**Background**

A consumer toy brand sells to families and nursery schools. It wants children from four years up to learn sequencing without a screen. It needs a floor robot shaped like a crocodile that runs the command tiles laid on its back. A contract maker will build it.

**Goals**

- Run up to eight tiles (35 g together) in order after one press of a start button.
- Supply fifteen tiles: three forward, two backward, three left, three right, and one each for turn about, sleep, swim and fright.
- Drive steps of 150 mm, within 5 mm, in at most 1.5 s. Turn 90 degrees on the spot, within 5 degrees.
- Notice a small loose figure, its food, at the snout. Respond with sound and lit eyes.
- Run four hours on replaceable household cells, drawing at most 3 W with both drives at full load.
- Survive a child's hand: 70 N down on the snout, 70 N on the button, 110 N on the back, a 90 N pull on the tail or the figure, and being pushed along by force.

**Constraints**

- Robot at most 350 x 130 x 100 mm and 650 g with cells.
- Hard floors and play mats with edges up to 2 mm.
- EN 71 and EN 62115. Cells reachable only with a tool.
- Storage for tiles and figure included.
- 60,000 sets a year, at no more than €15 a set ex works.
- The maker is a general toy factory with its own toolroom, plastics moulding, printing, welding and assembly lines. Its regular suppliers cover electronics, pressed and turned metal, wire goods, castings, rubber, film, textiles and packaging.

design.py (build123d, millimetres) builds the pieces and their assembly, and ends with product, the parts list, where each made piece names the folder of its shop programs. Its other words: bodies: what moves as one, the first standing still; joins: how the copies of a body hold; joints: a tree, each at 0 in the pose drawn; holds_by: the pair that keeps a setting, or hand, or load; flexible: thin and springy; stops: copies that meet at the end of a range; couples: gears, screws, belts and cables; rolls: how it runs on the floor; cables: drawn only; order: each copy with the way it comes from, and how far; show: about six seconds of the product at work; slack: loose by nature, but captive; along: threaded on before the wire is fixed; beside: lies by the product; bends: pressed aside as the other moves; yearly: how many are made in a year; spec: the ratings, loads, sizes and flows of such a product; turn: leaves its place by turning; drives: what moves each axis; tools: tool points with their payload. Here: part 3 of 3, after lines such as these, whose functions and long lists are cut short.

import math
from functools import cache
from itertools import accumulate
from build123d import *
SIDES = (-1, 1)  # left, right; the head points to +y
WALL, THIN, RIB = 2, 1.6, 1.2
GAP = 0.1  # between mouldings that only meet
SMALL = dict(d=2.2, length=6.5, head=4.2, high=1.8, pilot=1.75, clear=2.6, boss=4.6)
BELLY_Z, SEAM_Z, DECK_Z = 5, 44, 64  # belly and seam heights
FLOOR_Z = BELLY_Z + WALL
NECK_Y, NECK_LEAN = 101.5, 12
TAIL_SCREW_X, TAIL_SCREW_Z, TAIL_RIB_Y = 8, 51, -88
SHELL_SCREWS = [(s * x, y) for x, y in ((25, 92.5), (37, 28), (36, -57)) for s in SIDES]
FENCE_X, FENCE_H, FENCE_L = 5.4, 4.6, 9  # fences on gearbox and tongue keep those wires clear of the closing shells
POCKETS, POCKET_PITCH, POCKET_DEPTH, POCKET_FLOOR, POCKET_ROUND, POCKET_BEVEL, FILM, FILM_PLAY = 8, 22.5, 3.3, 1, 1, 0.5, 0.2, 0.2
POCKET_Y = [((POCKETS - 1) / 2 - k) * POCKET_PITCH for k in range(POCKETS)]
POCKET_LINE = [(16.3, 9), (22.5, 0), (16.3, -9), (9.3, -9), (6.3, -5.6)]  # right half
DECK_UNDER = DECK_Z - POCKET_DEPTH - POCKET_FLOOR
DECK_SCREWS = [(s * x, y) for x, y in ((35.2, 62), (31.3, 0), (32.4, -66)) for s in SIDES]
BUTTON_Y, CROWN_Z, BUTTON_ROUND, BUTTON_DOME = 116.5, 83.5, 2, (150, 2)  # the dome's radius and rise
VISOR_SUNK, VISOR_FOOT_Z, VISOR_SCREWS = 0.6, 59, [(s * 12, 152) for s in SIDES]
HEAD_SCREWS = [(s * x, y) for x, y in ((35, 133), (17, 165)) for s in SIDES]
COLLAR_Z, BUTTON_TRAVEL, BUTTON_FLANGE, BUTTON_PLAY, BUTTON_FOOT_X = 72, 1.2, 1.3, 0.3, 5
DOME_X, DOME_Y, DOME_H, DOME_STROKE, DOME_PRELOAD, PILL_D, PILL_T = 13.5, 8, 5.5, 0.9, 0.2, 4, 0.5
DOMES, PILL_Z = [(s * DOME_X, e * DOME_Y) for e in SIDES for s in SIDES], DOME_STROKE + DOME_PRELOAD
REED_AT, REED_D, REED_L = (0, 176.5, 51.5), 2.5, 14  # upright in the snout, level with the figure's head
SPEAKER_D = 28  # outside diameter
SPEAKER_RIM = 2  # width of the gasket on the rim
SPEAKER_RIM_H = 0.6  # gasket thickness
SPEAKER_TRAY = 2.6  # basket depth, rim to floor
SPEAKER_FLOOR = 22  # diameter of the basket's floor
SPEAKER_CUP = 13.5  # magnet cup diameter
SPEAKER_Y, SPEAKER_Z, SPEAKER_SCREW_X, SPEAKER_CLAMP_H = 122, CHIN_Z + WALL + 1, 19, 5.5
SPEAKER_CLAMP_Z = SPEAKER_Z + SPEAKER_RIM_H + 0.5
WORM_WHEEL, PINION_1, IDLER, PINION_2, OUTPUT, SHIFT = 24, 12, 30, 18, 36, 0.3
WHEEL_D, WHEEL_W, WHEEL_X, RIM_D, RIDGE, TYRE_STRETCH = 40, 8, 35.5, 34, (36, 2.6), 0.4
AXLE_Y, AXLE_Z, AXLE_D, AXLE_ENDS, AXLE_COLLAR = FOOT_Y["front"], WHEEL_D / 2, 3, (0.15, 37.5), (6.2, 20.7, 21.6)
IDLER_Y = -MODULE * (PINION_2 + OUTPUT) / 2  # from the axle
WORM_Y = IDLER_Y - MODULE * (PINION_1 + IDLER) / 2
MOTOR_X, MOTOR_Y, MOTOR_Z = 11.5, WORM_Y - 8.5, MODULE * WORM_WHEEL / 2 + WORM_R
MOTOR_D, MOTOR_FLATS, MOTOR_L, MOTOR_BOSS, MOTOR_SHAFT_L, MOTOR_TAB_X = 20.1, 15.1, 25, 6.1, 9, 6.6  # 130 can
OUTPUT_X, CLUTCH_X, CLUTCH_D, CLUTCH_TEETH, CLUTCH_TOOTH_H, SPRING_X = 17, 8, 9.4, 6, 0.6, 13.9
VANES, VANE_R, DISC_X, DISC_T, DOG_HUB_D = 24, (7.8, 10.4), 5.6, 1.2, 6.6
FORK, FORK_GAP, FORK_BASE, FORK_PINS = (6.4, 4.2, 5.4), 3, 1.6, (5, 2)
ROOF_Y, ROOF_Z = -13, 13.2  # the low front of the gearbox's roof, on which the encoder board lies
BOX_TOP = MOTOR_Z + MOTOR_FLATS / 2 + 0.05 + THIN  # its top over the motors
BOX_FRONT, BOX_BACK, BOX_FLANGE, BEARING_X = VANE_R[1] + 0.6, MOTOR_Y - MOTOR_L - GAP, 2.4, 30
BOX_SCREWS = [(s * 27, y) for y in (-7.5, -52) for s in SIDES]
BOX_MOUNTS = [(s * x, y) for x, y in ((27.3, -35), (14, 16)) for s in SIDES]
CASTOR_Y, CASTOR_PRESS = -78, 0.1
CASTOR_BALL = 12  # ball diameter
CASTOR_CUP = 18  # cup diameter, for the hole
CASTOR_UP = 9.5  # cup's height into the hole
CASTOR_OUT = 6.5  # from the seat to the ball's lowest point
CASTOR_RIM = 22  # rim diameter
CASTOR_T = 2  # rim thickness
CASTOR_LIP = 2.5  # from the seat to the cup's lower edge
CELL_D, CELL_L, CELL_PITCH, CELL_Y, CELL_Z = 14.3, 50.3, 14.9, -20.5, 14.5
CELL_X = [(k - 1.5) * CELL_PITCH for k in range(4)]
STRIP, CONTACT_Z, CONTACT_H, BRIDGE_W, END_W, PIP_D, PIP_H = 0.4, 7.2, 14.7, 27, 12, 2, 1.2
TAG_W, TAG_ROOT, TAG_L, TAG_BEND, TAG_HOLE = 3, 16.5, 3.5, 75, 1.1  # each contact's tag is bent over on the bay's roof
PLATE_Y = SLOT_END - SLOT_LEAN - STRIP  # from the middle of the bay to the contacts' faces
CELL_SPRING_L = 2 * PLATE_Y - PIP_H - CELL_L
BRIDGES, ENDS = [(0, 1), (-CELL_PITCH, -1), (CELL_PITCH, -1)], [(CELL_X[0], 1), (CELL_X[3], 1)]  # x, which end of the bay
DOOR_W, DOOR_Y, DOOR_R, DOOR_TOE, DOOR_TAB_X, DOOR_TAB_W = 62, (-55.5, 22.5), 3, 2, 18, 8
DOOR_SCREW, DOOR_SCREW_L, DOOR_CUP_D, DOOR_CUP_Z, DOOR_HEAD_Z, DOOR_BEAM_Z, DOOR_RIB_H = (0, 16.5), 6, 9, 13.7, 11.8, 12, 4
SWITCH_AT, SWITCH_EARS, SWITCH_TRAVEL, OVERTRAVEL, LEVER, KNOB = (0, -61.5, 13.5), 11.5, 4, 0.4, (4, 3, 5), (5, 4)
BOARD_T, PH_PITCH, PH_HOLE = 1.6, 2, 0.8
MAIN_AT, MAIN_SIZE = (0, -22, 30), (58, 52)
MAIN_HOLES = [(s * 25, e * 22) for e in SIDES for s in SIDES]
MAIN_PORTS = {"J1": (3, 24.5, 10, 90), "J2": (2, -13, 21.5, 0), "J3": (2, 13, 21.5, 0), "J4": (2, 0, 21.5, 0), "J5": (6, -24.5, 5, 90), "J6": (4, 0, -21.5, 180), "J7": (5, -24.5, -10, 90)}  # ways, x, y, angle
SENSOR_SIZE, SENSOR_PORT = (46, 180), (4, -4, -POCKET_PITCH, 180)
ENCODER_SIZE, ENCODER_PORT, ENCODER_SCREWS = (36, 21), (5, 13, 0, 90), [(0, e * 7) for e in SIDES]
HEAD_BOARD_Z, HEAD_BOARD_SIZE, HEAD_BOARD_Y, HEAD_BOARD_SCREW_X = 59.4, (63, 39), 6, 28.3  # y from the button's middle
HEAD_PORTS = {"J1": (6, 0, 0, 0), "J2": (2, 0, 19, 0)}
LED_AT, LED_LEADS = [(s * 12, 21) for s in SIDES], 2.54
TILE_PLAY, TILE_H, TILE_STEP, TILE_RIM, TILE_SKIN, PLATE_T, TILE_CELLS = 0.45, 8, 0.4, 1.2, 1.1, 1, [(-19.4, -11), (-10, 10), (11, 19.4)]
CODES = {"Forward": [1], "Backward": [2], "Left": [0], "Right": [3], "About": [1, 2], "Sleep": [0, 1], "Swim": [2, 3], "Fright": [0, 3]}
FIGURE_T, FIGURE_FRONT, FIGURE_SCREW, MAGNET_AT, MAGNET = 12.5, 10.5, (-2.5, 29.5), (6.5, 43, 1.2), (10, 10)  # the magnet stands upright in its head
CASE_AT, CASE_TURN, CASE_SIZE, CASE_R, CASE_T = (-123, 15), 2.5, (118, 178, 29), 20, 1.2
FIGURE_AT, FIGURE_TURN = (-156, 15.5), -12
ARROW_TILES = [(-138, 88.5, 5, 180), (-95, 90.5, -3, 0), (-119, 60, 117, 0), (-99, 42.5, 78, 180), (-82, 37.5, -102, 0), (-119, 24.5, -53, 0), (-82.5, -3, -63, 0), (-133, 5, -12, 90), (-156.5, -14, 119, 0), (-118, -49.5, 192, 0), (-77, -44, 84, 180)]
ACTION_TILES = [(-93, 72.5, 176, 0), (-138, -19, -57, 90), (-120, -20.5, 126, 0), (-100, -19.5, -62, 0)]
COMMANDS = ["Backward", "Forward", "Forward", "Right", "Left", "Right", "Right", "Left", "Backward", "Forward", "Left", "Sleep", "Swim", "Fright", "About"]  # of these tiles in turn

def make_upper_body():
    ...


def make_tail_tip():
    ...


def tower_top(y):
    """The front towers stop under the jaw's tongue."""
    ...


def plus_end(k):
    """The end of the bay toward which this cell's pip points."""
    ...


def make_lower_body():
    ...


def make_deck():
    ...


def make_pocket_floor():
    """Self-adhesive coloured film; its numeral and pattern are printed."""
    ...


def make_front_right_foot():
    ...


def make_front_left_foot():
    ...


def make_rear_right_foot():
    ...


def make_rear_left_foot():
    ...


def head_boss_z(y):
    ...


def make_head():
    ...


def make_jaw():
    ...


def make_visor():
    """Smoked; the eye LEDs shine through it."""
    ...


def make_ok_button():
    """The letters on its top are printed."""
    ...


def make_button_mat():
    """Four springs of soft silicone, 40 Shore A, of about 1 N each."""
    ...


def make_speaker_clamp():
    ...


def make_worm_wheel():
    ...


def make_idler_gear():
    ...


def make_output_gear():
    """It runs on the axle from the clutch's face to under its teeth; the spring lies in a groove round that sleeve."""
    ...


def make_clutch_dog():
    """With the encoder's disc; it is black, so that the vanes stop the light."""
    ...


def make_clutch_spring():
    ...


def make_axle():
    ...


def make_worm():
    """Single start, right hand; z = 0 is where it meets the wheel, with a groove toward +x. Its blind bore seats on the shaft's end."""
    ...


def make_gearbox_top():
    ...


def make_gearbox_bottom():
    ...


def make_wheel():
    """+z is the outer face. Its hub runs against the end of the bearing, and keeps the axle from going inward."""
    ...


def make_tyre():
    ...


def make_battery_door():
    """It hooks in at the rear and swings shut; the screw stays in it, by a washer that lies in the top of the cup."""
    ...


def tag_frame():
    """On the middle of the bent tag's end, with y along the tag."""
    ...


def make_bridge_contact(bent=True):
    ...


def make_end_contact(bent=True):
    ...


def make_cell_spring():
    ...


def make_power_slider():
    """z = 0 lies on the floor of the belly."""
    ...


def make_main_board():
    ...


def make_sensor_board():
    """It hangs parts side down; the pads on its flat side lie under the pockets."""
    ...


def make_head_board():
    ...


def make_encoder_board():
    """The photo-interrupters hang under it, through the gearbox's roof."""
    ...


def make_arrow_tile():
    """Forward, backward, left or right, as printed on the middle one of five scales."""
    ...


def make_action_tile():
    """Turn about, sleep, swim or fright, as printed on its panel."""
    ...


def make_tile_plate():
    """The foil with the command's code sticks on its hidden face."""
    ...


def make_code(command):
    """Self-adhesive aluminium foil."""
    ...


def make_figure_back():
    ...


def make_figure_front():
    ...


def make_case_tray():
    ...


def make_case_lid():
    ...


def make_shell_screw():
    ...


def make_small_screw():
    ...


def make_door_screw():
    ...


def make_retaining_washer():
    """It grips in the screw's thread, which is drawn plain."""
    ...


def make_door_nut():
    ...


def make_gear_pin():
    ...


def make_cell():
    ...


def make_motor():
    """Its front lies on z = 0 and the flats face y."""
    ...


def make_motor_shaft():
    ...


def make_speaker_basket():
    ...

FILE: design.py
def make_speaker_cone():
    a, g, c = SPEAKER_D / 2 - SPEAKER_RIM, -SPEAKER_RIM_H, SPEAKER_CUP * 0.36
    roll, low = 0.07 * SPEAKER_D, -SPEAKER_TRAY + 0.6
    with BuildPart() as cone:
        with BuildSketch(Plane.XZ):  # rim, roll, cone and dome: one curve drawn twice, 0.25 mm apart
            with BuildLine():
                for up in (0, 0.25):
                    Line((a - 0.02, g + up), (a - 0.8, g + up))
                    ThreePointArc((a - 0.8, g + up), (a - 0.8 - roll / 2, g + up + 0.1 * roll), (a - 0.8 - roll, g + up))
                    Line((a - 0.8 - roll, g + up), (c, low + up))
                    ThreePointArc((c, low + up), (c / 2, low + up + 0.19 * c), (0, low + up + 0.25 * c))
                Line((a - 0.02, g), (a - 0.02, g + 0.25))
                Line((0, low + 0.25 * c), (0, low + 0.25 * c + 0.25))
            make_face()
        revolve(axis=Axis.Z)
    return cone.part


def make_speaker_gasket():
    with BuildPart() as gasket:
        Cylinder(SPEAKER_D / 2, SPEAKER_RIM_H, align=(Align.CENTER, Align.CENTER, Align.MAX))
        Cylinder(SPEAKER_D / 2 - SPEAKER_RIM, SPEAKER_RIM_H, align=(Align.CENTER, Align.CENTER, Align.MAX), mode=Mode.SUBTRACT)
    return gasket.part


def make_speaker_terminals():
    wide = (SPEAKER_FLOOR - SPEAKER_CUP) / 2 - 0.6
    with BuildPart() as terminals:
        with Locations((0, -(SPEAKER_FLOOR + SPEAKER_CUP) / 4, -SPEAKER_TRAY - 0.5)):
            Box(SPEAKER_CUP * 0.38, wide, 0.6, align=(Align.CENTER, Align.CENTER, Align.MAX))
        with Locations((-SPEAKER_CUP * 0.1, -(SPEAKER_FLOOR + SPEAKER_CUP) / 4, -SPEAKER_TRAY - 1.1), (SPEAKER_CUP * 0.1, -(SPEAKER_FLOOR + SPEAKER_CUP) / 4, -SPEAKER_TRAY - 1.1)):
            Cylinder(min(wide, SPEAKER_CUP * 0.2) * 0.4, 0.2, align=(Align.CENTER, Align.CENTER, Align.MAX))  # solder
    return terminals.part


def make_power_switch():
    """Its face and ears lie on z = 0 and the lever points to -z."""
    with BuildPart() as switch:
        with BuildSketch():
            RectangleRounded(2 * SWITCH_EARS + 5, 6.9, 1.5)
            with Locations(*[(side * SWITCH_EARS, 0) for side in SIDES]):
                Circle(SMALL["clear"] / 2, mode=Mode.SUBTRACT)
        extrude(amount=0.5)
        Box(12.7, 6.9, 7, align=(Align.CENTER, Align.CENTER, Align.MIN))
        Box(LEVER[0] + SWITCH_TRAVEL + 0.1, LEVER[1] + 0.2, 4, mode=Mode.SUBTRACT)
        with Locations((0, 0, 8.5)), GridLocations(4.7, 0, 3, 1):
            Box(0.4, 1.6, 3)
    return switch.part


def make_switch_lever():
    with BuildPart() as lever:
        with Locations((0, 0, 1.95)):
            Box(LEVER[0], LEVER[1], LEVER[2] + 1.95, align=(Align.CENTER, Align.CENTER, Align.MAX))
    return lever.part


def make_eye_led():
    with BuildPart() as led:
        Cylinder(2.5, 8.6, align=(Align.CENTER, Align.CENTER, Align.MIN))
        fillet(led.edges().group_by(Axis.Z)[-1], 2.4)
        Cylinder(2.9, 1, align=(Align.CENTER, Align.CENTER, Align.MIN))
        with GridLocations(LED_LEADS, 0, 2, 1):
            Box(0.5, 0.5, 3, align=(Align.CENTER, Align.CENTER, Align.MAX))
    return led.part


def make_carbon_pill():
    with BuildPart() as pill:
        Cylinder(PILL_D / 2, PILL_T, align=(Align.CENTER, Align.CENTER, Align.MIN))
    return pill.part


def make_photo_interrupter():
    """It hangs from z = 0, with its leads upward."""
    with BuildPart() as fork:
        Box(*FORK, align=(Align.CENTER, Align.CENTER, Align.MAX))
        with Locations((0, 0, -FORK_BASE)):
            Box(FORK_GAP, FORK[1], FORK[2], align=(Align.CENTER, Align.CENTER, Align.MAX), mode=Mode.SUBTRACT)
        with GridLocations(*FORK_PINS, 2, 2):
            Box(0.25, 0.4, 3, align=(Align.CENTER, Align.CENTER, Align.MIN))
    return fork.part


def make_castor_housing():
    middle = CASTOR_BALL / 2 - CASTOR_OUT
    mouth = math.sqrt(CASTOR_BALL ** 2 / 4 - (middle + CASTOR_LIP) ** 2)  # the ball's radius at the lower edge
    with BuildPart() as housing:
        with Locations((0, 0, CASTOR_UP / 2)):
            Cylinder(CASTOR_CUP / 2, CASTOR_UP)
        fillet(housing.edges().group_by(Axis.Z)[-1], CASTOR_CUP * 0.12)
        with Locations((0, 0, -CASTOR_T / 2)):
            Cylinder(CASTOR_RIM / 2, CASTOR_T)
        with Locations((0, 0, -CASTOR_LIP / 2)):
            Cone(mouth + 0.9, CASTOR_CUP / 2 + 0.5, CASTOR_LIP)  # cover that keeps the ball in
        with Locations((0, 0, middle)):
            Sphere(CASTOR_BALL / 2 + 0.1, mode=Mode.SUBTRACT)
    return housing.part


def make_castor_ball():
    with BuildPart() as ball:
        with Locations((0, 0, CASTOR_BALL / 2 - CASTOR_OUT)):
            Sphere(CASTOR_BALL / 2)
    return ball.part


def make_reed_switch():
    with BuildPart() as reed:
        Cylinder(REED_D / 2, REED_L)
        fillet(reed.edges().filter_by(GeomType.CIRCLE), 0.8)
        Cylinder(0.3, REED_L + 3)
    return reed.part


def make_magnet():
    with BuildPart() as magnet:
        Cylinder(MAGNET[0] / 2, MAGNET[1], align=(Align.CENTER, Align.CENTER, Align.MIN))
        chamfer(magnet.edges().filter_by(GeomType.CIRCLE), 0.2)
    return magnet.part


def make_socket(ways):
    span = (ways - 1) * PH_PITCH
    with BuildPart() as header:
        with Locations((0, 0.55)):
            Box(span + 3.9, 4.5, 6, align=(Align.CENTER, Align.CENTER, Align.MIN))
        with Locations((0, 0.55, 1.6)):
            Box(span + 2.9, 3.5, 6, align=(Align.CENTER, Align.CENTER, Align.MIN), mode=Mode.SUBTRACT)
        with Locations((0, -1.5, 1.6)):  # keyway
            Box(span - 0.8, 2, 6, align=(Align.CENTER, Align.CENTER, Align.MIN), mode=Mode.SUBTRACT)
        with GridLocations(PH_PITCH, 0, ways, 1):
            Box(0.5, 0.5, 3.4, align=(Align.CENTER, Align.CENTER, Align.MAX))
    return header.part


def make_plug(ways):
    span = (ways - 1) * PH_PITCH
    with BuildPart() as housing:
        with Locations((0, 0.55, 1.6)):
            Box(span + 2.96, 3.48, 4.5, align=(Align.CENTER, Align.CENTER, Align.MIN))  # its ends grip in the socket
        with Locations((0, -1.2, 2.5)):  # key
            Box(span - 0.9, 1, 4, align=(Align.CENTER, Align.CENTER, Align.MIN))
        with Locations((0, 0.55, 6.05)):
            Box(span + 3.8, 4.5, 2, align=(Align.CENTER, Align.CENTER, Align.MIN))
    return housing.part


# ---------------------------------------------------------------- Places

def head_up(x, y, z):
    return Pos(x, y, z)


def head_down(x, y, z):
    return Pos(x, y, z) * Rot(180, 0, 0)


def across(side, y=0, out=0):
    """On an axis of the gearbox, y from the axle, with +z pointing outward."""
    return Plane((side * out, AXLE_Y + y, AXLE_Z), x_dir=(0, 1, 0), z_dir=(side, 0, 0)).location


def motor_place(side):
    return Plane((side * MOTOR_X, AXLE_Y + MOTOR_Y, AXLE_Z + MOTOR_Z), x_dir=(1, 0, 0), z_dir=(0, 1, 0)).location


def worm_place(side):
    return Plane((side * MOTOR_X, AXLE_Y + WORM_Y, AXLE_Z + MOTOR_Z), x_dir=(0, 0, -1), z_dir=(0, 1, 0)).location


def cell_place(k, back=CELL_L):
    """On a cell's axis, so far back from its pip."""
    way = plus_end(k)
    return Plane((CELL_X[k], CELL_Y + way * (PLATE_Y - PIP_H - back), CELL_Z), z_dir=(0, way, 0)).location


def contact_place(x, end):
    return Plane((x, CELL_Y + end * (PLATE_Y + STRIP), CONTACT_Z), x_dir=(end, 0, 0), z_dir=(0, -end, 0)).location


def lying(x, y, angle, flip):
    high = {0: 0, 90: POCKET_LINE[0][1] - TILE_PLAY, 180: TILE_H + 2 * TILE_STEP}[flip]
    return Pos(x, y, CASE_T + high) * Rot(0, 0, angle) * Rot(-flip, 0, 0) * Pos(0, 0, -TILE_H / 2 * (flip == 90))


def foils(command):
    foil = make_code(command)
    return [lying(*at) * Pos(0, 0, PLATE_T) * foil for at, name in zip(ARROW_TILES + ACTION_TILES, COMMANDS) if name == command]


MAIN_BOARD, HEAD_BOARD, ENCODER_BOARD = Pos(*MAIN_AT), Pos(0, BUTTON_Y, HEAD_BOARD_Z), Pos(0, AXLE_Y, AXLE_Z + ROOF_Z)
SENSOR_BOARD = Pos(0, 0, DECK_UNDER) * Rot(0, 180, 0)
SPEAKER = Pos(0, SPEAKER_Y, SPEAKER_Z) * Rot(0, 180, 0)
CASE = Pos(*CASE_AT) * Rot(0, 0, CASE_TURN)
FIGURE = Pos(*FIGURE_AT, CASE_T + FIGURE_FRONT) * Rot(0, 0, FIGURE_TURN)
# Each connector: its board, its ways and its place
PORTS = {name: ("Main board-1", ways, MAIN_BOARD * Pos(x, y, BOARD_T) * Rot(0, 0, angle))
         for name, (ways, x, y, angle) in zip(("battery", "left motor", "right motor", "speaker", "head", "sensor", "encoders"), MAIN_PORTS.values())}
PORTS |= {name: ("Head board-1", ways, HEAD_BOARD * Pos(x, y) * Rot(180, 0, angle)) for name, (ways, x, y, angle) in zip(("neck", "reed"), HEAD_PORTS.values())}
PORTS |= {name: (board, ways, place * Pos(x, y, BOARD_T) * Rot(0, 0, angle))
          for name, board, place, (ways, x, y, angle) in (("pads", "Sensor board-1", SENSOR_BOARD, SENSOR_PORT), ("forks", "Encoder board-1", ENCODER_BOARD, ENCODER_PORT))}
WAYS = sorted({ways for _, ways, _ in PORTS.values()})


def port_places(ways):
    return [place for _, n, place in PORTS.values() if n == ways]


if __name__ == "__main__":
    big, small, film, plate = make_shell_screw(), make_small_screw(), make_pocket_floor(), make_tile_plate()

    arrow, action, cell, pin = make_arrow_tile(), make_action_tile(), make_cell(), make_gear_pin()
    motor, shaft, worm, worm_wheel, idler, output = make_motor(), make_motor_shaft(), make_worm(), make_worm_wheel(), make_idler_gear(), make_output_gear()
    dog, spring, axle, wheel, tyre = make_clutch_dog(), make_clutch_spring(), make_axle(), make_wheel(), make_tyre()
    bridge, end_contact, led = make_bridge_contact(), make_end_contact(), make_eye_led()
    cell_spring, pill, fork = make_cell_spring(), make_carbon_pill(), make_photo_interrupter()
    sockets, plugs = ({ways: make(ways) for ways in WAYS} for make in (make_socket, make_plug))
    assembly = Compound(children=[
        Location() * make_lower_body(),  # Lower body-1
        Location() * make_upper_body(),  # Upper body-1
        Location() * make_tail_tip(),  # Tail tip-1
        Location() * make_deck(),  # Deck-1
        Pos(0, POCKET_Y[0], DECK_Z - POCKET_DEPTH) * film,  # Red floor-1
        Pos(0, POCKET_Y[1], DECK_Z - POCKET_DEPTH) * film,  # Orange floor-1
        Pos(0, POCKET_Y[2], DECK_Z - POCKET_DEPTH) * film,  # Yellow floor-1
        Pos(0, POCKET_Y[3], DECK_Z - POCKET_DEPTH) * film,  # Green floor-1
        Pos(0, POCKET_Y[4], DECK_Z - POCKET_DEPTH) * film,  # Teal floor-1
        Pos(0, POCKET_Y[5], DECK_Z - POCKET_DEPTH) * film,  # Light blue floor-1
        Pos(0, POCKET_Y[6], DECK_Z - POCKET_DEPTH) * film,  # Dark blue floor-1
        Pos(0, POCKET_Y[7], DECK_Z - POCKET_DEPTH) * film,  # Purple floor-1
        Location() * make_front_left_foot(),  # Front left foot-1
        Location() * make_front_right_foot(),  # Front right foot-1
        Location() * make_rear_left_foot(),  # Rear left foot-1
        Location() * make_rear_right_foot(),  # Rear right foot-1
        Location() * make_head(),  # Head-1
        Location() * make_jaw(),  # Jaw-1
        Location() * make_visor(),  # Visor-1
        Location() * make_ok_button(),  # OK button-1
        HEAD_BOARD * make_head_board(),  # Head board-1
        HEAD_BOARD * Pos(0, 0, BOARD_T) * make_button_mat(),  # Button mat-1
        *[HEAD_BOARD * Pos(x, y, BOARD_T + PILL_Z) * pill for x, y in DOMES],  # Carbon pill
        *[HEAD_BOARD * Pos(x, y, BOARD_T) * led for x, y in LED_AT],  # Eye LED
        SPEAKER * make_speaker_basket(),  # Speaker basket-1
        SPEAKER * make_speaker_cone(),  # Speaker cone-1
        SPEAKER * make_speaker_gasket(),  # Speaker gasket-1
        SPEAKER * make_speaker_terminals(),  # Speaker terminals-1
        Pos(0, SPEAKER_Y, SPEAKER_CLAMP_Z) * make_speaker_clamp(),  # Speaker clamp-1
        Pos(*REED_AT) * make_reed_switch(),  # Reed switch-1
        Pos(0, AXLE_Y, AXLE_Z) * make_gearbox_top(),  # Gearbox top-1
        Pos(0, AXLE_Y, AXLE_Z) * make_gearbox_bottom(),  # Gearbox bottom-1
        *[motor_place(side) * motor for side in SIDES],  # Motor
        *[motor_place(side) * shaft for side in SIDES],  # Motor shaft
        *[worm_place(side) * worm for side in SIDES],  # Worm
        *[across(side, WORM_Y) * worm_wheel for side in SIDES],  # Worm wheel
        *[across(side, IDLER_Y) * idler for side in SIDES],  # Idler gear
        *[across(side, y, GAP) * pin for y in (WORM_Y, IDLER_Y) for side in SIDES],  # Gear pin
        *[across(side) * output for side in SIDES],  # Output gear
        *[across(side) * dog for side in SIDES],  # Clutch dog
        *[across(side, 0, SPRING_X) * spring for side in SIDES],  # Clutch spring
        *[across(side) * axle for side in SIDES],  # Axle
        *[across(side, 0, WHEEL_X) * wheel for side in SIDES],  # Wheel
        *[across(side, 0, WHEEL_X) * tyre for side in SIDES],  # Tyre
        ENCODER_BOARD * make_encoder_board(),  # Encoder board-1
        *[ENCODER_BOARD * Pos(side * DISC_X, 0) * fork for side in SIDES],  # Photo-interrupter
        Pos(0, CASTOR_Y, CASTOR_OUT) * make_castor_housing(),  # Castor housing-1
        Pos(0, CASTOR_Y, CASTOR_OUT) * make_castor_ball(),  # Castor ball-1
        Location() * make_battery_door(),  # Battery door-1
        head_down(*DOOR_SCREW, DOOR_HEAD_Z) * make_door_screw(),  # Door screw-1
        head_down(*DOOR_SCREW, DOOR_CUP_Z - GAP) * make_retaining_washer(),  # Retaining washer-1
        Pos(*DOOR_SCREW, DOOR_CUP_Z + THIN) * make_door_nut(),  # Door nut-1
        *[cell_place(k) * cell for k in range(len(CELL_X))],  # Cell
        *[contact_place(*at) * bridge for at in BRIDGES],  # Bridge contact
        *[contact_place(*at) * end_contact for at in ENDS],  # End contact
        *[cell_place(k, CELL_L + CELL_SPRING_L) * cell_spring for k in range(len(CELL_X))],  # Cell spring
        Pos(*SWITCH_AT) * make_power_switch(),  # Power switch-1
        Pos(*SWITCH_AT) * Pos(-SWITCH_TRAVEL / 2, 0, 0) * make_switch_lever(),  # Switch lever-1
        Pos(SWITCH_AT[0] - SWITCH_TRAVEL / 2, SWITCH_AT[1], FLOOR_Z) * make_power_slider(),  # Power slider-1
        MAIN_BOARD * make_main_board(),  # Main board-1
        SENSOR_BOARD * make_sensor_board(),  # Sensor board-1
        *[place * sockets[2] for place in port_places(2)],  # Socket 2-way
        *[place * sockets[3] for place in port_places(3)],  # Socket 3-way
        *[place * sockets[4] for place in port_places(4)],  # Socket 4-way
        *[place * sockets[5] for place in port_places(5)],  # Socket 5-way
        *[place * sockets[6] for place in port_places(6)],  # Socket 6-way
        *[place * plugs[2] for place in port_places(2)],  # Plug 2-way
        *[place * plugs[3] for place in port_places(3)],  # Plug 3-way
        *[place * plugs[4] for place in port_places(4)],  # Plug 4-way
        *[place * plugs[5] for place in port_places(5)],  # Plug 5-way
        *[place * plugs[6] for place in port_places(6)],  # Plug 6-way
        *[head_down(x, y, tower_top(y) - WALL) * big for x, y in SHELL_SCREWS],  # Shell screw
        *[head_down(x, y, head_boss_z(y) - WALL) * big for x, y in HEAD_SCREWS],  # Head screw
        *[head_down(x, AXLE_Y + y, AXLE_Z - BOX_FLANGE) * big for x, y in BOX_SCREWS],  # Gearbox screw
        *[head_up(x, AXLE_Y + y, AXLE_Z) * big for x, y in BOX_MOUNTS],  # Mounting screw
        *[Pos(side * TAIL_SCREW_X, TAIL_RIB_Y + WALL - GAP / 2, TAIL_SCREW_Z) * Rot(-90, 0, 0) * big for side in SIDES],  # Tail screw
        *[head_down(x, y, DECK_UNDER - BOARD_T) * small for x, y in DECK_SCREWS],  # Deck screw
        *[MAIN_BOARD * head_up(x, y, BOARD_T) * small for x, y in MAIN_HOLES],  # Main board screw
        *[HEAD_BOARD * head_down(side * HEAD_BOARD_SCREW_X, 0, 0) * small for side in SIDES],  # Head board screw
        *[head_down(x, y, VISOR_FOOT_Z - THIN) * small for x, y in VISOR_SCREWS],  # Visor screw
        *[head_up(side * SPEAKER_SCREW_X, SPEAKER_Y, SPEAKER_CLAMP_Z + SPEAKER_CLAMP_H) * small for side in SIDES],  # Speaker screw
        *[Pos(*SWITCH_AT) * head_up(side * SWITCH_EARS, 0, 0.5) * small for side in SIDES],  # Switch screw
        *[ENCODER_BOARD * head_up(x, y, BOARD_T) * small for x, y in ENCODER_SCREWS],  # Encoder screw
        CASE * make_case_tray(),  # Case tray-1
        CASE * make_case_lid(),  # Case lid-1
        *[lying(*at) * arrow for at in ARROW_TILES],  # Arrow tile
        *[lying(*at) * action for at in ACTION_TILES],  # Action tile
        *[lying(*at) * plate for at in ARROW_TILES + ACTION_TILES],  # Tile plate
        *foils("Forward"),  # Forward code
        *foils("Backward"),  # Backward code
        *foils("Left"),  # Left code
        *foils("Right"),  # Right code
        *foils("About"),  # About code
        *foils("Sleep"),  # Sleep code
        *foils("Swim"),  # Swim code
        *foils("Fright"),  # Fright code
        FIGURE * make_figure_front(),  # Figure front-1
        FIGURE * make_figure_back(),  # Figure back-1
        FIGURE * Pos(*MAGNET_AT) * Pos(0, -MAGNET[1] / 2, 0) * Rot(-90, 0, 0) * make_magnet(),  # Magnet-1
        FIGURE * head_up(*FIGURE_SCREW, THIN) * small,  # Figure screw-1
    ])


# ---------------------------------------------------------------- Product

UP, DOWN, AHEAD, BACK = [0, 0, 1], [0, 0, -1], [0, 1, 0], [0, -1, 0]
WHITE, GREEN, LIME, GREY, NATURAL = "#f2f0f4 plastic", "#7cc620 plastic", "#bcd42a plastic", "#45454b plastic", "#e8e4d8 plastic"
FLOORS = {"Red": "#c4201f", "Orange": "#e2711d", "Yellow": "#e0b010", "Green": "#3f9235", "Teal": "#1f9a80", "Light blue": "#1a8cc0", "Dark blue": "#232f8c", "Purple": "#5e2272"}
FEET = {f"{end} {name} foot": side for end in ("Front", "Rear") for name, side in zip(("left", "right"), SIDES)}
TRAINS = [(1, "left", -1), (2, "right", 1)]
MOTOR = "small brushed DC motor 130 with knurled shaft, 6 V, 12500 rpm, 1 A stalled"
SWITCH = "panel slide switch SPDT, 6 V 3 A"
LOUDSPEAKER = "small loudspeaker 28 x 5, 8 ohm, 0.5 W"
CASTOR = "ball castor 12, press-in 18, steel ball, 8 kg"
CASE_NAME = "clear storage box 180 x 120 x 30"
TILES = [f"Arrow tile-{k + 1}" for k in range(len(ARROW_TILES))] + [f"Action tile-{k + 1}" for k in range(len(ACTION_TILES))]
FOILS = [f"{name} code-{COMMANDS[:k + 1].count(name)}" for k, name in enumerate(COMMANDS)]
SPRUNG = ["End contact-1", "Bridge contact-2", "Bridge contact-1", "Bridge contact-3"]  # the contact at each cell's minus pole


def made(name, material, finish, **more):
    return {name: {"folder": name.lower().replace(" ", "_"), "material": material, "finish": finish, **more}}


def copies(name, count):
    return [f"{name}-{k + 1}" for k in range(count)]


def put(names, way, travel=30):
    return {"put": names if isinstance(names, list) else [names], "from": way, "travel": travel}


def connector(kind, port):
    ways = PORTS[port][1]
    return f"{kind} {ways}-way-{[name for name in PORTS if PORTS[name][1] == ways].index(port) + 1}"


def connectors(kind, board):
    return [connector(kind, port) for port in PORTS if PORTS[port][0] == board]


def at_plug(port, way, pin=0):
    """Where a lead leaves (way 1) or enters (-1) a plug, so many pitches from its middle."""
    place = PORTS[port][2]
    return list((place * Pos(pin * PH_PITCH, 0.55, 8.05)).position), list(Plane(place).z_dir * way)


def lead(d, colour, *points):
    return {"d": d, "finish": f"{colour} plastic", "through": [["body", list(point), list(way)] for point, way in points]}


def leads():
    """Insulated 26 AWG wires."""
    (sx, sy, sz), wire, pitch = SWITCH_AT, 1.1, 1.2
    minus, plus = ((contact_place(*at) * tag_frame() * Pos(0, -TAG_W / 2)).position for at in ENDS)

    def through_neck(lane):
        x, fence_y, roof = (lane - 3.5) * pitch, AXLE_Y + MOTOR_Y - FENCE_L, AXLE_Z + BOX_TOP
        return [((x, y, z), AHEAD) for y, z in ((fence_y - FENCE_L / 2, roof + 1.5), (fence_y + FENCE_L / 2, roof + 1.5), (NECK_Y - 14, SEAM_Z + 1.5), (NECK_Y + 4, SEAM_Z + 1.5))]

    found = [lead(wire, "red", (plus, (1, 0, 0.3)), ((34, -2, 27), BACK), ((34, -40, 27), BACK), ((20, -55, 30), (-1, -0.5, 0)), ((sx + 4.7, sy, sz + 9.5), DOWN)),
             lead(wire, "red", ((sx, sy, sz + 9.5), UP), ((14, -54, 38), (0.8, 0.8, 0.6)), ((23, -24, 46), AHEAD), at_plug("battery", -1, -1)),
             lead(wire, "black", (minus, (0, 0.1, 1)), ((-20, 5, 48), (0.5, -0.2, 1)), ((-5, -3, 52), (1, -0.2, 0)), ((16, -8, 49), (1, -0.4, -0.2)), at_plug("battery", -1, 1))]
    for _, name, side in TRAINS:
        for pole, colour in zip(SIDES, ("blue", "yellow")):
            x, y = side * MOTOR_X + pole * MOTOR_TAB_X, AXLE_Y + MOTOR_Y - MOTOR_L - 2.8
            found.append(lead(wire, colour, ((x, y, AXLE_Z + MOTOR_Z + 0.5), (0, -0.3, 1)), ((x - pole * 0.8, y - 1.5, 39), UP), ((side * 12 + pole * 3, 5, 45), (-pole * 0.5, -1, 0)), at_plug(f"{name} motor", -1, pole / 2)))
    for pole, colour in zip(SIDES, ("white", "grey")):
        found.append(lead(wire, colour, at_plug("speaker", 1, pole / 2), ((1 + pole, 8, 46.5), AHEAD), *through_neck(6.5 + pole / 2),
                          ((3.6 + pole, 113, 32), DOWN), ((1.35 * pole, SPEAKER_Y - 8.9, SPEAKER_Z + 3.9), DOWN)))
        found.append(lead(wire, colour, at_plug("reed", 1, pole / 2), ((7 * pole, 141, 42), (pole, 0.5, -0.2)), ((17 * pole, 150, 41), AHEAD), ((8 * pole, 159, 43), (-pole, 0.7, 0.1)),
                          ((0, REED_AT[1] - 8, REED_AT[2] + pole * 7), (0, 1, 0.4 * pole + 0.3)), ((0, REED_AT[1] - 0.6, REED_AT[2] + pole * (REED_L / 2 + 1)), AHEAD)))
    for k in range(PORTS["head"][1]):
        pin, x = 2.5 - k, -pitch * k
        found.append(lead(wire, "grey" if k else "red", at_plug("head", 1, pin), ((x - 16, -3, 48.5), (0.4, 1, 0)), ((x - 3, 14, 47.5), (0.4, 1, -0.3)), *through_neck(5 - k),
                          ((x, 115, 30), (0, 0.3, -1)), ((x, 126, 22), AHEAD), ((1.3 * x + 3, 134, 31), UP), ((pin * PH_PITCH, 124, 41), (0, -1, 0.3)), at_plug("neck", -1, pin)))
    for k in range(PORTS["pads"][1]):  # pin to pin, with a half twist
        pin, x = 1.5 - k, (k - 1.5) * PH_PITCH
        found.append(lead(wire, "grey" if k else "red", at_plug("sensor", 1, pin), ((x, -50, 44), BACK), ((x - 8, -64, 32), (-0.3, -1, -0.6)), ((x - 8, -76, 40), UP), ((x - 3, -68, 53), (0.4, 1, 0.2)),
                          ((0.5, -55, 52.5 + 0.6 * x), (0.3 - x / 4, 1, 0)), ((4 - x, -42, 53), (0, 1, -0.2)), ((4 - x, -26.5, 45), AHEAD), at_plug("pads", -1, pin)))
    for k in range(PORTS["forks"][1]):
        pin, x = 2 - k, pitch * (k - 2)
        found.append(lead(wire, "grey" if k else "red", at_plug("encoders", 1, pin), ((-x - 21, -16, 54), (0.3, 1, 0)), ((-x - 6, 18, 53), (0.5, 1, 0)), ((-x + 12, 56, 50), (0.2, 1, 0)), at_plug("forks", -1, pin)))
    return found


def train_steps(k, side):
    out, inward = [side, 0, 0], [-side, 0, 0]
    return [{"group": f"motor {k}", "steps": [{"put": [f"Motor-{k}", f"Motor shaft-{k}"]}, put(f"Worm-{k}", AHEAD, 12)]},
            {"group": f"worm wheel {k}", "steps": [{"put": [f"Worm wheel-{k}"]}, put(f"Gear pin-{k}", out)]},
            {"group": f"idler {k}", "steps": [{"put": [f"Idler gear-{k}"]}, put(f"Gear pin-{k + 2}", out)]},
            {"group": f"axle {k}", "steps": [{"put": [f"Axle-{k}"]}, put(f"Clutch spring-{k}", inward), put(f"Output gear-{k}", inward), put(f"Clutch dog-{k}", inward, 12)]},
            {"group": f"train {k}", "steps": [{"put": [f"@worm wheel {k}"]}, put(f"@idler {k}", AHEAD, 10), put(f"@axle {k}", AHEAD, 10)]},
            {"group": f"wheel {k}", "steps": [{"put": [f"Wheel-{k}"]}, put(f"Tyre-{k}", out, 12)]}]


def tile_steps(k, name, up):
    return [{"group": f"plate {k + 1}", "steps": [{"put": [f"Tile plate-{k + 1}"]}, put(FOILS[k], list(up), 5)]},
            {"group": name, "steps": [{"put": [name]}, put(f"@plate {k + 1}", list(-up), 5)]}]


product = {
    "name": "Coding crocodile, a wheeled toy robot",
    "yearly": 60000,
    "pieces": {
        **made("Lower body", "ABS", GREEN), **made("Upper body", "ABS", WHITE), **made("Tail tip", "ABS", GREEN), **made("Deck", "ABS", GREY),
        **{f"{name} floor": {"folder": "pocket_floor", "material": "PET", "finish": f"{colour} plastic"} for name, colour in FLOORS.items()},
        **{name: made(name, "ABS", GREEN)[name] for name in FEET},
        **made("Head", "ABS", WHITE), **made("Jaw", "ABS", GREEN), **made("Visor", "PC", "#26262b plastic"), **made("OK button", "ABS", LIME),
        **made("Button mat", "silicone", "grey rubber", flexible=True), **made("Speaker clamp", "ABS", NATURAL),
        **made("Gearbox top", "ABS", NATURAL), **made("Gearbox bottom", "ABS", NATURAL),
        **made("Worm", "acetal (POM)", WHITE), **made("Worm wheel", "PA6", NATURAL), **made("Idler gear", "acetal (POM)", WHITE),
        **made("Output gear", "PA6", NATURAL), **made("Clutch dog", "acetal (POM)", "black plastic"), **made("Clutch spring", "spring steel", "steel"),
        **made("Axle", "cold-heading steel C10C", "nickel"), **made("Wheel", "acetal (POM)", GREEN), **made("Tyre", "rubber", "black rubber"),
        **made("Battery door", "ABS", GREEN), **made("Power slider", "ABS", GREY),
        **made("Bridge contact", "steel DC01", "nickel", set=True), **made("End contact", "steel DC01", "nickel", set=True), **made("Cell spring", "spring steel", "nickel"),
        **made("Main board", "FR4", "green"), **made("Sensor board", "FR4", "green"), **made("Head board", "FR4", "green"), **made("Encoder board", "FR4", "green"),
        **made("Arrow tile", "ABS", LIME), **made("Action tile", "ABS", LIME), **made("Tile plate", "ABS", GREY),
        **{f"{name} code": made(f"{name} code", "aluminium 1050-H14", "aluminium")[f"{name} code"] for name in CODES},
        **made("Figure front", "ABS", GREEN), **made("Figure back", "ABS", GREEN),
        "Motor": {"bought": MOTOR, "material": "steel", "finish": "zinc steel", "grams": 16.6},
        "Motor shaft": {"bought": MOTOR, "material": "steel", "finish": "steel", "grams": 0.3},
        "Speaker basket": {"bought": LOUDSPEAKER, "material": "zinc steel", "finish": "zinc steel", "grams": 5.2},
        "Speaker cone": {"bought": LOUDSPEAKER, "material": "paper or polyester film", "finish": "black", "grams": 0.16, "flexible": True},
        "Speaker gasket": {"bought": LOUDSPEAKER, "material": "grey board", "finish": "grey", "grams": 0.08},
        "Speaker terminals": {"bought": LOUDSPEAKER, "material": "epoxy board with solder pads", "finish": "green", "grams": 0.03},
        "Power switch": {"bought": SWITCH, "material": "steel", "finish": "zinc steel", "grams": 1.8},
        "Switch lever": {"bought": SWITCH, "material": "PA6", "finish": "black plastic", "grams": 0.1},
        "Eye LED": {"bought": "LED 5 mm, green, 2.1 V 20 mA", "material": "acrylic", "finish": "clear", "grams": 0.3},
        "Carbon pill": {"bought": "conductive rubber keypad pill 4 x 0.5, 100 ohm", "material": "silicone", "finish": "black rubber", "grams": 0.01},
        "Photo-interrupter": {"bought": "slotted photo-interrupter ITR20403, gap 3, 1.2 V 20 mA", "material": "PC", "finish": "black plastic", "grams": 0.2},
        "Castor housing": {"bought": CASTOR, "material": "zinc steel", "finish": "zinc steel", "grams": 15.8},
        "Castor ball": {"bought": CASTOR, "material": "bearing steel", "finish": "chrome", "grams": 7.1},
        "Reed switch": {"bought": "reed switch 2.5 x 14, normally open, 10 to 15 AT", "material": "glass", "finish": "clear", "grams": 0.2},
        **{f"{kind} {ways}-way": {"bought": f"JST PH {kind.lower()}, {ways}-way, 2 A", "material": "PA6", "finish": NATURAL, "grams": 0.1 + 0.05 * ways} for kind in ("Socket", "Plug") for ways in WAYS},
        "Case tray": {"bought": CASE_NAME, "material": "PP", "finish": "clear", "grams": 36},
        "Case lid": {"bought": CASE_NAME, "material": "PP", "finish": "clear", "grams": 26},
        "Cell": {"bought": "CELL AA", "grams": 23}, "Magnet": {"bought": "MAGNET 10x10"}, "Gear pin": {"bought": "ISO2338 2x24"},
        "Door screw": {"bought": f"ISO7045 M3x{DOOR_SCREW_L}"}, "Door nut": {"bought": "ISO4032 M3"},
        "Retaining washer": {"bought": "retaining washer for M3, 6 x 0.5", "material": "PA6", "finish": NATURAL, "grams": 0.01},
        **{f"{name} screw": {"bought": "TAPPING 2.6x10"} for name in ("Shell", "Head", "Gearbox", "Mounting", "Tail")},
        **{f"{name} screw": {"bought": "TAPPING 2.2x6.5"} for name in ("Deck", "Main board", "Head board", "Visor", "Speaker", "Switch", "Encoder", "Figure")}},
    "bodies": {
        "body": ["Lower body-1"], "button": ["OK button-1"], "slider": ["Power slider-1", "Switch lever-1"], "castor": ["Castor ball-1"],
        **{f"{name} {body}": [f"{piece}-{k}" for piece in pieces] for k, name, _ in TRAINS for body, pieces in (
            ("wheel", ("Axle", "Clutch dog", "Output gear", "Clutch spring", "Wheel", "Tyre")), ("idler", ["Idler gear"]), ("worm wheel", ["Worm wheel"]), ("rotor", ("Motor shaft", "Worm")))}},
    "joins": [
        *[[f"{name} floor-1", "Deck-1", "glue"] for name in FLOORS], *[[f"{name}-1", "Lower body-1", "glue"] for name in FEET],
        *[[f"{a}-{k}", f"{b}-{k}", "press"] for k, _, _ in TRAINS for a, b in (("Worm", "Motor shaft"), ("Clutch dog", "Axle"), ("Wheel", "Axle"), ("Tyre", "Wheel"))],
        ["Castor housing-1", "Lower body-1", "press"], ["Speaker gasket-1", "Jaw-1", "glue"],
        *[[f"Cell spring-{k + 1}", name, "solder"] for k, name in enumerate(SPRUNG)], *[[name, "Encoder board-1", "solder"] for name in copies("Photo-interrupter", 2)],
        *[[name, "Button mat-1", "overmould"] for name in copies("Carbon pill", len(DOMES))], *[[name, f"Tile plate-{k + 1}", "glue"] for k, name in enumerate(FOILS)],
        *[[connector("Socket", port), board, "solder"] for port, (board, _, _) in PORTS.items()],
        *[[connector("Plug", port), connector("Socket", port), "press"] for port in PORTS],
        *[[name, "Head board-1", "solder"] for name in copies("Eye LED", 2)], ["Button mat-1", "Head board-1", "press"], ["Reed switch-1", "Jaw-1", "glue"],
        # The plates are welded ultrasonically; the ridge that melts isn't drawn
        *[[f"Tile plate-{k + 1}", name, "weld"] for k, name in enumerate(TILES)], *[[name, "Case tray-1", "rests"] for name in (*TILES, "Figure front-1")],
        ["Figure back-1", "Figure front-1", "glue"]],
    "joints": [
        *[{"name": f"{name} {body}", "type": "hinge", "on": "body", "moves": f"{name} {body}", "at": [side * x, AXLE_Y + y, AXLE_Z], "axis": [-1, 0, 0]}
          for _, name, side in TRAINS for body, x, y in (("wheel", BEARING_X - 3, 0), ("idler", MOTOR_X, IDLER_Y), ("worm wheel", MOTOR_X, WORM_Y))],
        *[{"name": f"{name} rotor", "type": "hinge", "on": "body", "moves": f"{name} rotor", "at": list(motor_place(side).position), "axis": AHEAD} for _, name, side in TRAINS],
        {"name": "castor", "type": "ball", "on": "body", "moves": "castor", "at": [0, CASTOR_Y, CASTOR_BALL / 2], "axis": [-1, 0, 0], "slack": True},
        {"name": "OK", "type": "slide", "on": "body", "moves": "button", "at": [0, BUTTON_Y, COLLAR_Z + 5], "axis": DOWN, "range": [0, BUTTON_TRAVEL], "holds_by": ["Button mat-1", "OK button-1"]},
        {"name": "power", "type": "slide", "on": "body", "moves": "slider", "at": list(SWITCH_AT), "axis": [1, 0, 0], "range": [0, SWITCH_TRAVEL], "holds_by": ["Power switch-1", "Switch lever-1"]}],
    "stops": [{"joint": "OK", "at": 0, "between": ["OK button-1", "Head-1"]}, {"joint": "OK", "at": BUTTON_TRAVEL, "between": ["OK button-1", "Head board-1"]},
              *[{"joint": "power", "at": at, "between": ["Switch lever-1", "Power switch-1"]} for at in (0, SWITCH_TRAVEL)]],
    "bends": [["Button mat-1", "OK button-1"]],
    "couples": [{"follows": f"{name} {follower}", "drive": f"{name} {driver}", "ratio": ratio, "between": [f"{a}-{k}", f"{b}-{k}"]} for k, name, _ in TRAINS for follower, driver, ratio, a, b in (
        ("idler", "wheel", -OUTPUT / PINION_2, "Idler gear", "Output gear"), ("worm wheel", "idler", -IDLER / PINION_1, "Worm wheel", "Idler gear"), ("rotor", "worm wheel", -WORM_WHEEL, "Worm", "Worm wheel"))],
    # 0.7 mN m x 120 x 0.42 for worm and spurs; the clutch slips at the peak; 7200 rpm / 120
    "drives": [{"joint": f"{name} wheel", "by": [f"Motor-{k}", f"Motor shaft-{k}"], "rated": 0.035, "peak": 0.07, "speed": 360} for k, name, _ in TRAINS],
    "rolls": {"along": AHEAD, "wheels": [[f"{name} wheel", f"Tyre-{k}"] for k, name, _ in TRAINS] + [["castor.turn", "Castor ball-1"]]},
    "tools": [{"on": "Deck-1", "at": [0, 0, DECK_Z], "payload_kg": 0.035}],  # eight tiles, with a margin
    "beside": ["Case tray-1", "Case lid-1", *TILES, *copies("Tile plate", len(TILES)), *FOILS, "Figure front-1", "Figure back-1", "Figure screw-1"],
    # Rails: 6 V, 1.5 A at most, from four AA cells through the slide switch, which stops everything, to J1, then a MOSFET against reversal and a resettable fuse;
    #   3.0 V, 150 mA on average, from the low-dropout regulator on the main board, for controllers, sound memory, amplifier, LEDs and encoders.
    #   Cells of 1.1 V and 0.25 ohm still leave 3.2 V as both motors start; bridges and memory need 2.7 V.
    # Left and right motor (0.25 A running, limited to 0.5 A): the two bridges of the DRV8847, a pair each from J2 and J3. No brakes: the worms hold.
    # Encoders: the controller counts each wheel's vanes, keeps the wheels in step and ends steps and turns by the count; five wires from J7.
    # Speaker: the amplifier, a pair from J4 through the neck.
    # Eye LEDs, OK button, reed switch: controller pins, six wires from J5 through the neck; the reed switch on a pair from the head board.
    # Tile pads: read by a controller on the sensor board, which sends the codes over a serial line; four wires from J6.
    "cables": leads(),
    "order": [
        {"put": ["Lower body-1"]}, put(["Castor housing-1", "Castor ball-1"], DOWN), put(["Door nut-1", "Power slider-1"], UP, 55),
        *[{"group": name, "steps": [{"put": [name]}, put(f"Cell spring-{k + 1}", [0, plus_end(k), 0], 5)]} for k, name in enumerate(SPRUNG)],
        *[put(f"@{name}", DOWN) for name in SPRUNG], put("End contact-2", DOWN),
        put(["Power switch-1", "Switch lever-1"], UP, 55), put(copies("Switch screw", 2), UP, 55), put("Tail tip-1", [0, -1, 0.1]), put(copies("Tail screw", 2), AHEAD, 15),
        *[step for k, _, side in TRAINS for step in train_steps(k, side)],
        {"group": "encoder board", "steps": [{"put": ["Encoder board-1"]}, put(copies("Photo-interrupter", 2), DOWN, 10), put(connector("Socket", "forks"), UP, 10)]},
        {"group": "gearbox", "steps": [
            {"put": ["Gearbox top-1"]}, *[put(f"@{name} {k}", DOWN, 40) for name in ("motor", "train") for k, _, _ in TRAINS],
            put("Gearbox bottom-1", DOWN), put(copies("Gearbox screw", len(BOX_SCREWS)), DOWN), *[put(f"@wheel {k}", [side, 0, 0], 12) for k, _, side in TRAINS]]},
        {"put": ["@gearbox"], "path": [[0, 0, 3], [0, -6, 6], [0, 0, 50]]}, put(copies("Mounting screw", len(BOX_MOUNTS)), UP, 50),
        put("@encoder board", UP), put([*copies("Encoder screw", len(ENCODER_SCREWS)), connector("Plug", "forks")], UP),
        {"group": "main board", "steps": [{"put": ["Main board-1"]}, put(connectors("Socket", "Main board-1"), UP, 10)]},
        put("@main board", UP), put(copies("Main board screw", len(MAIN_HOLES)), UP), put(connectors("Plug", "Main board-1"), UP),
        *[put(f"{name}-1", [side, 0, 0]) for name, side in FEET.items()],
        {"group": "jaw", "steps": [{"put": ["Jaw-1"]}, put("Reed switch-1", UP),
                                   put([f"Speaker {part}-1" for part in ("basket", "cone", "gasket", "terminals")], UP), put("Speaker clamp-1", UP), put(copies("Speaker screw", 2), UP)]},
        put("@jaw", UP),
        {"group": "deck", "steps": [{"put": ["Deck-1"]}, put([f"{name} floor-1" for name in FLOORS], UP, 10)]},
        {"group": "sensor board", "steps": [{"put": ["Sensor board-1"]}, put(connector("Socket", "pads"), DOWN, 10), put(connector("Plug", "pads"), DOWN, 10)]},
        {"group": "back", "steps": [{"put": ["Upper body-1"]}, put("@deck", DOWN), put("@sensor board", DOWN), put(copies("Deck screw", len(DECK_SCREWS)), DOWN)]},
        put("@back", UP, 40), put(copies("Shell screw", len(SHELL_SCREWS)), DOWN, 55),
        {"group": "mat", "steps": [{"put": ["Button mat-1"]}, put(copies("Carbon pill", len(DOMES)), DOWN, 5)]},
        {"group": "head board", "steps": [{"put": ["Head board-1"]}, put("@mat", UP, 10), put(copies("Eye LED", 2), UP, 10), put(connectors("Socket", "Head board-1"), DOWN, 10)]},
        {"group": "head", "steps": [{"put": ["Head-1"]}, put(["Visor-1", "OK button-1"], DOWN, 50), put("@head board", DOWN),
                                    put(copies("Visor screw", 2) + copies("Head board screw", 2) + connectors("Plug", "Head board-1"), DOWN)]},
        put("@head", UP, 50), put(copies("Head screw", len(HEAD_SCREWS)), DOWN, 45),
        {"group": "door", "steps": [{"put": ["Battery door-1"]}, put("Retaining washer-1", UP, 5)]},
        put(copies("Cell", len(CELL_X)), DOWN), {"put": ["@door"], "turn": {"at": [0, DOOR_Y[0], BELLY_Z + 1], "axis": [-1, 0, 0], "angle": 9}, "path": [[0, DOOR_TOE - 0.3, 0], [0, 0, -15]]}, put("Door screw-1", DOWN),
        *[step for k, (name, at) in enumerate(zip(TILES, ARROW_TILES + ACTION_TILES)) for step in tile_steps(k, name, Plane(lying(*at)).z_dir)],
        {"group": "figure", "steps": [{"put": ["Figure front-1"]}, *[put(name, UP, 20) for name in ("Magnet-1", "Figure back-1", "Figure screw-1")]]},
        put("Case tray-1", UP), *[put(f"@{name}", UP, 35) for name in (*TILES, "figure")], put("Case lid-1", UP, 15)],
    "show": [{"move": {"power": SWITCH_TRAVEL}, "seconds": 0.3}, {"move": {"OK": BUTTON_TRAVEL}, "seconds": 0.4}, {"move": {"OK": 0}, "light": True, "seconds": 0.4},
             {"move": {"roll": 150}, "seconds": 1.3}, {"move": {"left wheel": 160, "right wheel": -160}, "seconds": 0.8}, {"move": {"left wheel": 0, "right wheel": 0}, "seconds": 0.8},
             {"move": {"roll": 300}, "seconds": 1.3}, {"move": {"roll": 150}, "seconds": 1.3}],
    # 3 W is with both drives at their rating; the four hours are at the 2 W of a level floor. The loads are a child's hand on snout, button, back and tail.
    "spec": {"grams": 500, "volts": 6, "watts": 3, "run_hours": 4,
             "loads": [{"on": "Head-1", "newtons": 70, "way": DOWN, "at": [0, 175, 69]}, {"joint": "OK", "newtons": 70},
                       {"on": "Deck-1", "newtons": 110, "way": DOWN, "at": [0, 0, DECK_Z]}, {"on": "Tail tip-1", "newtons": 90, "way": BACK, "at": [0, -115, 70]}]},
}
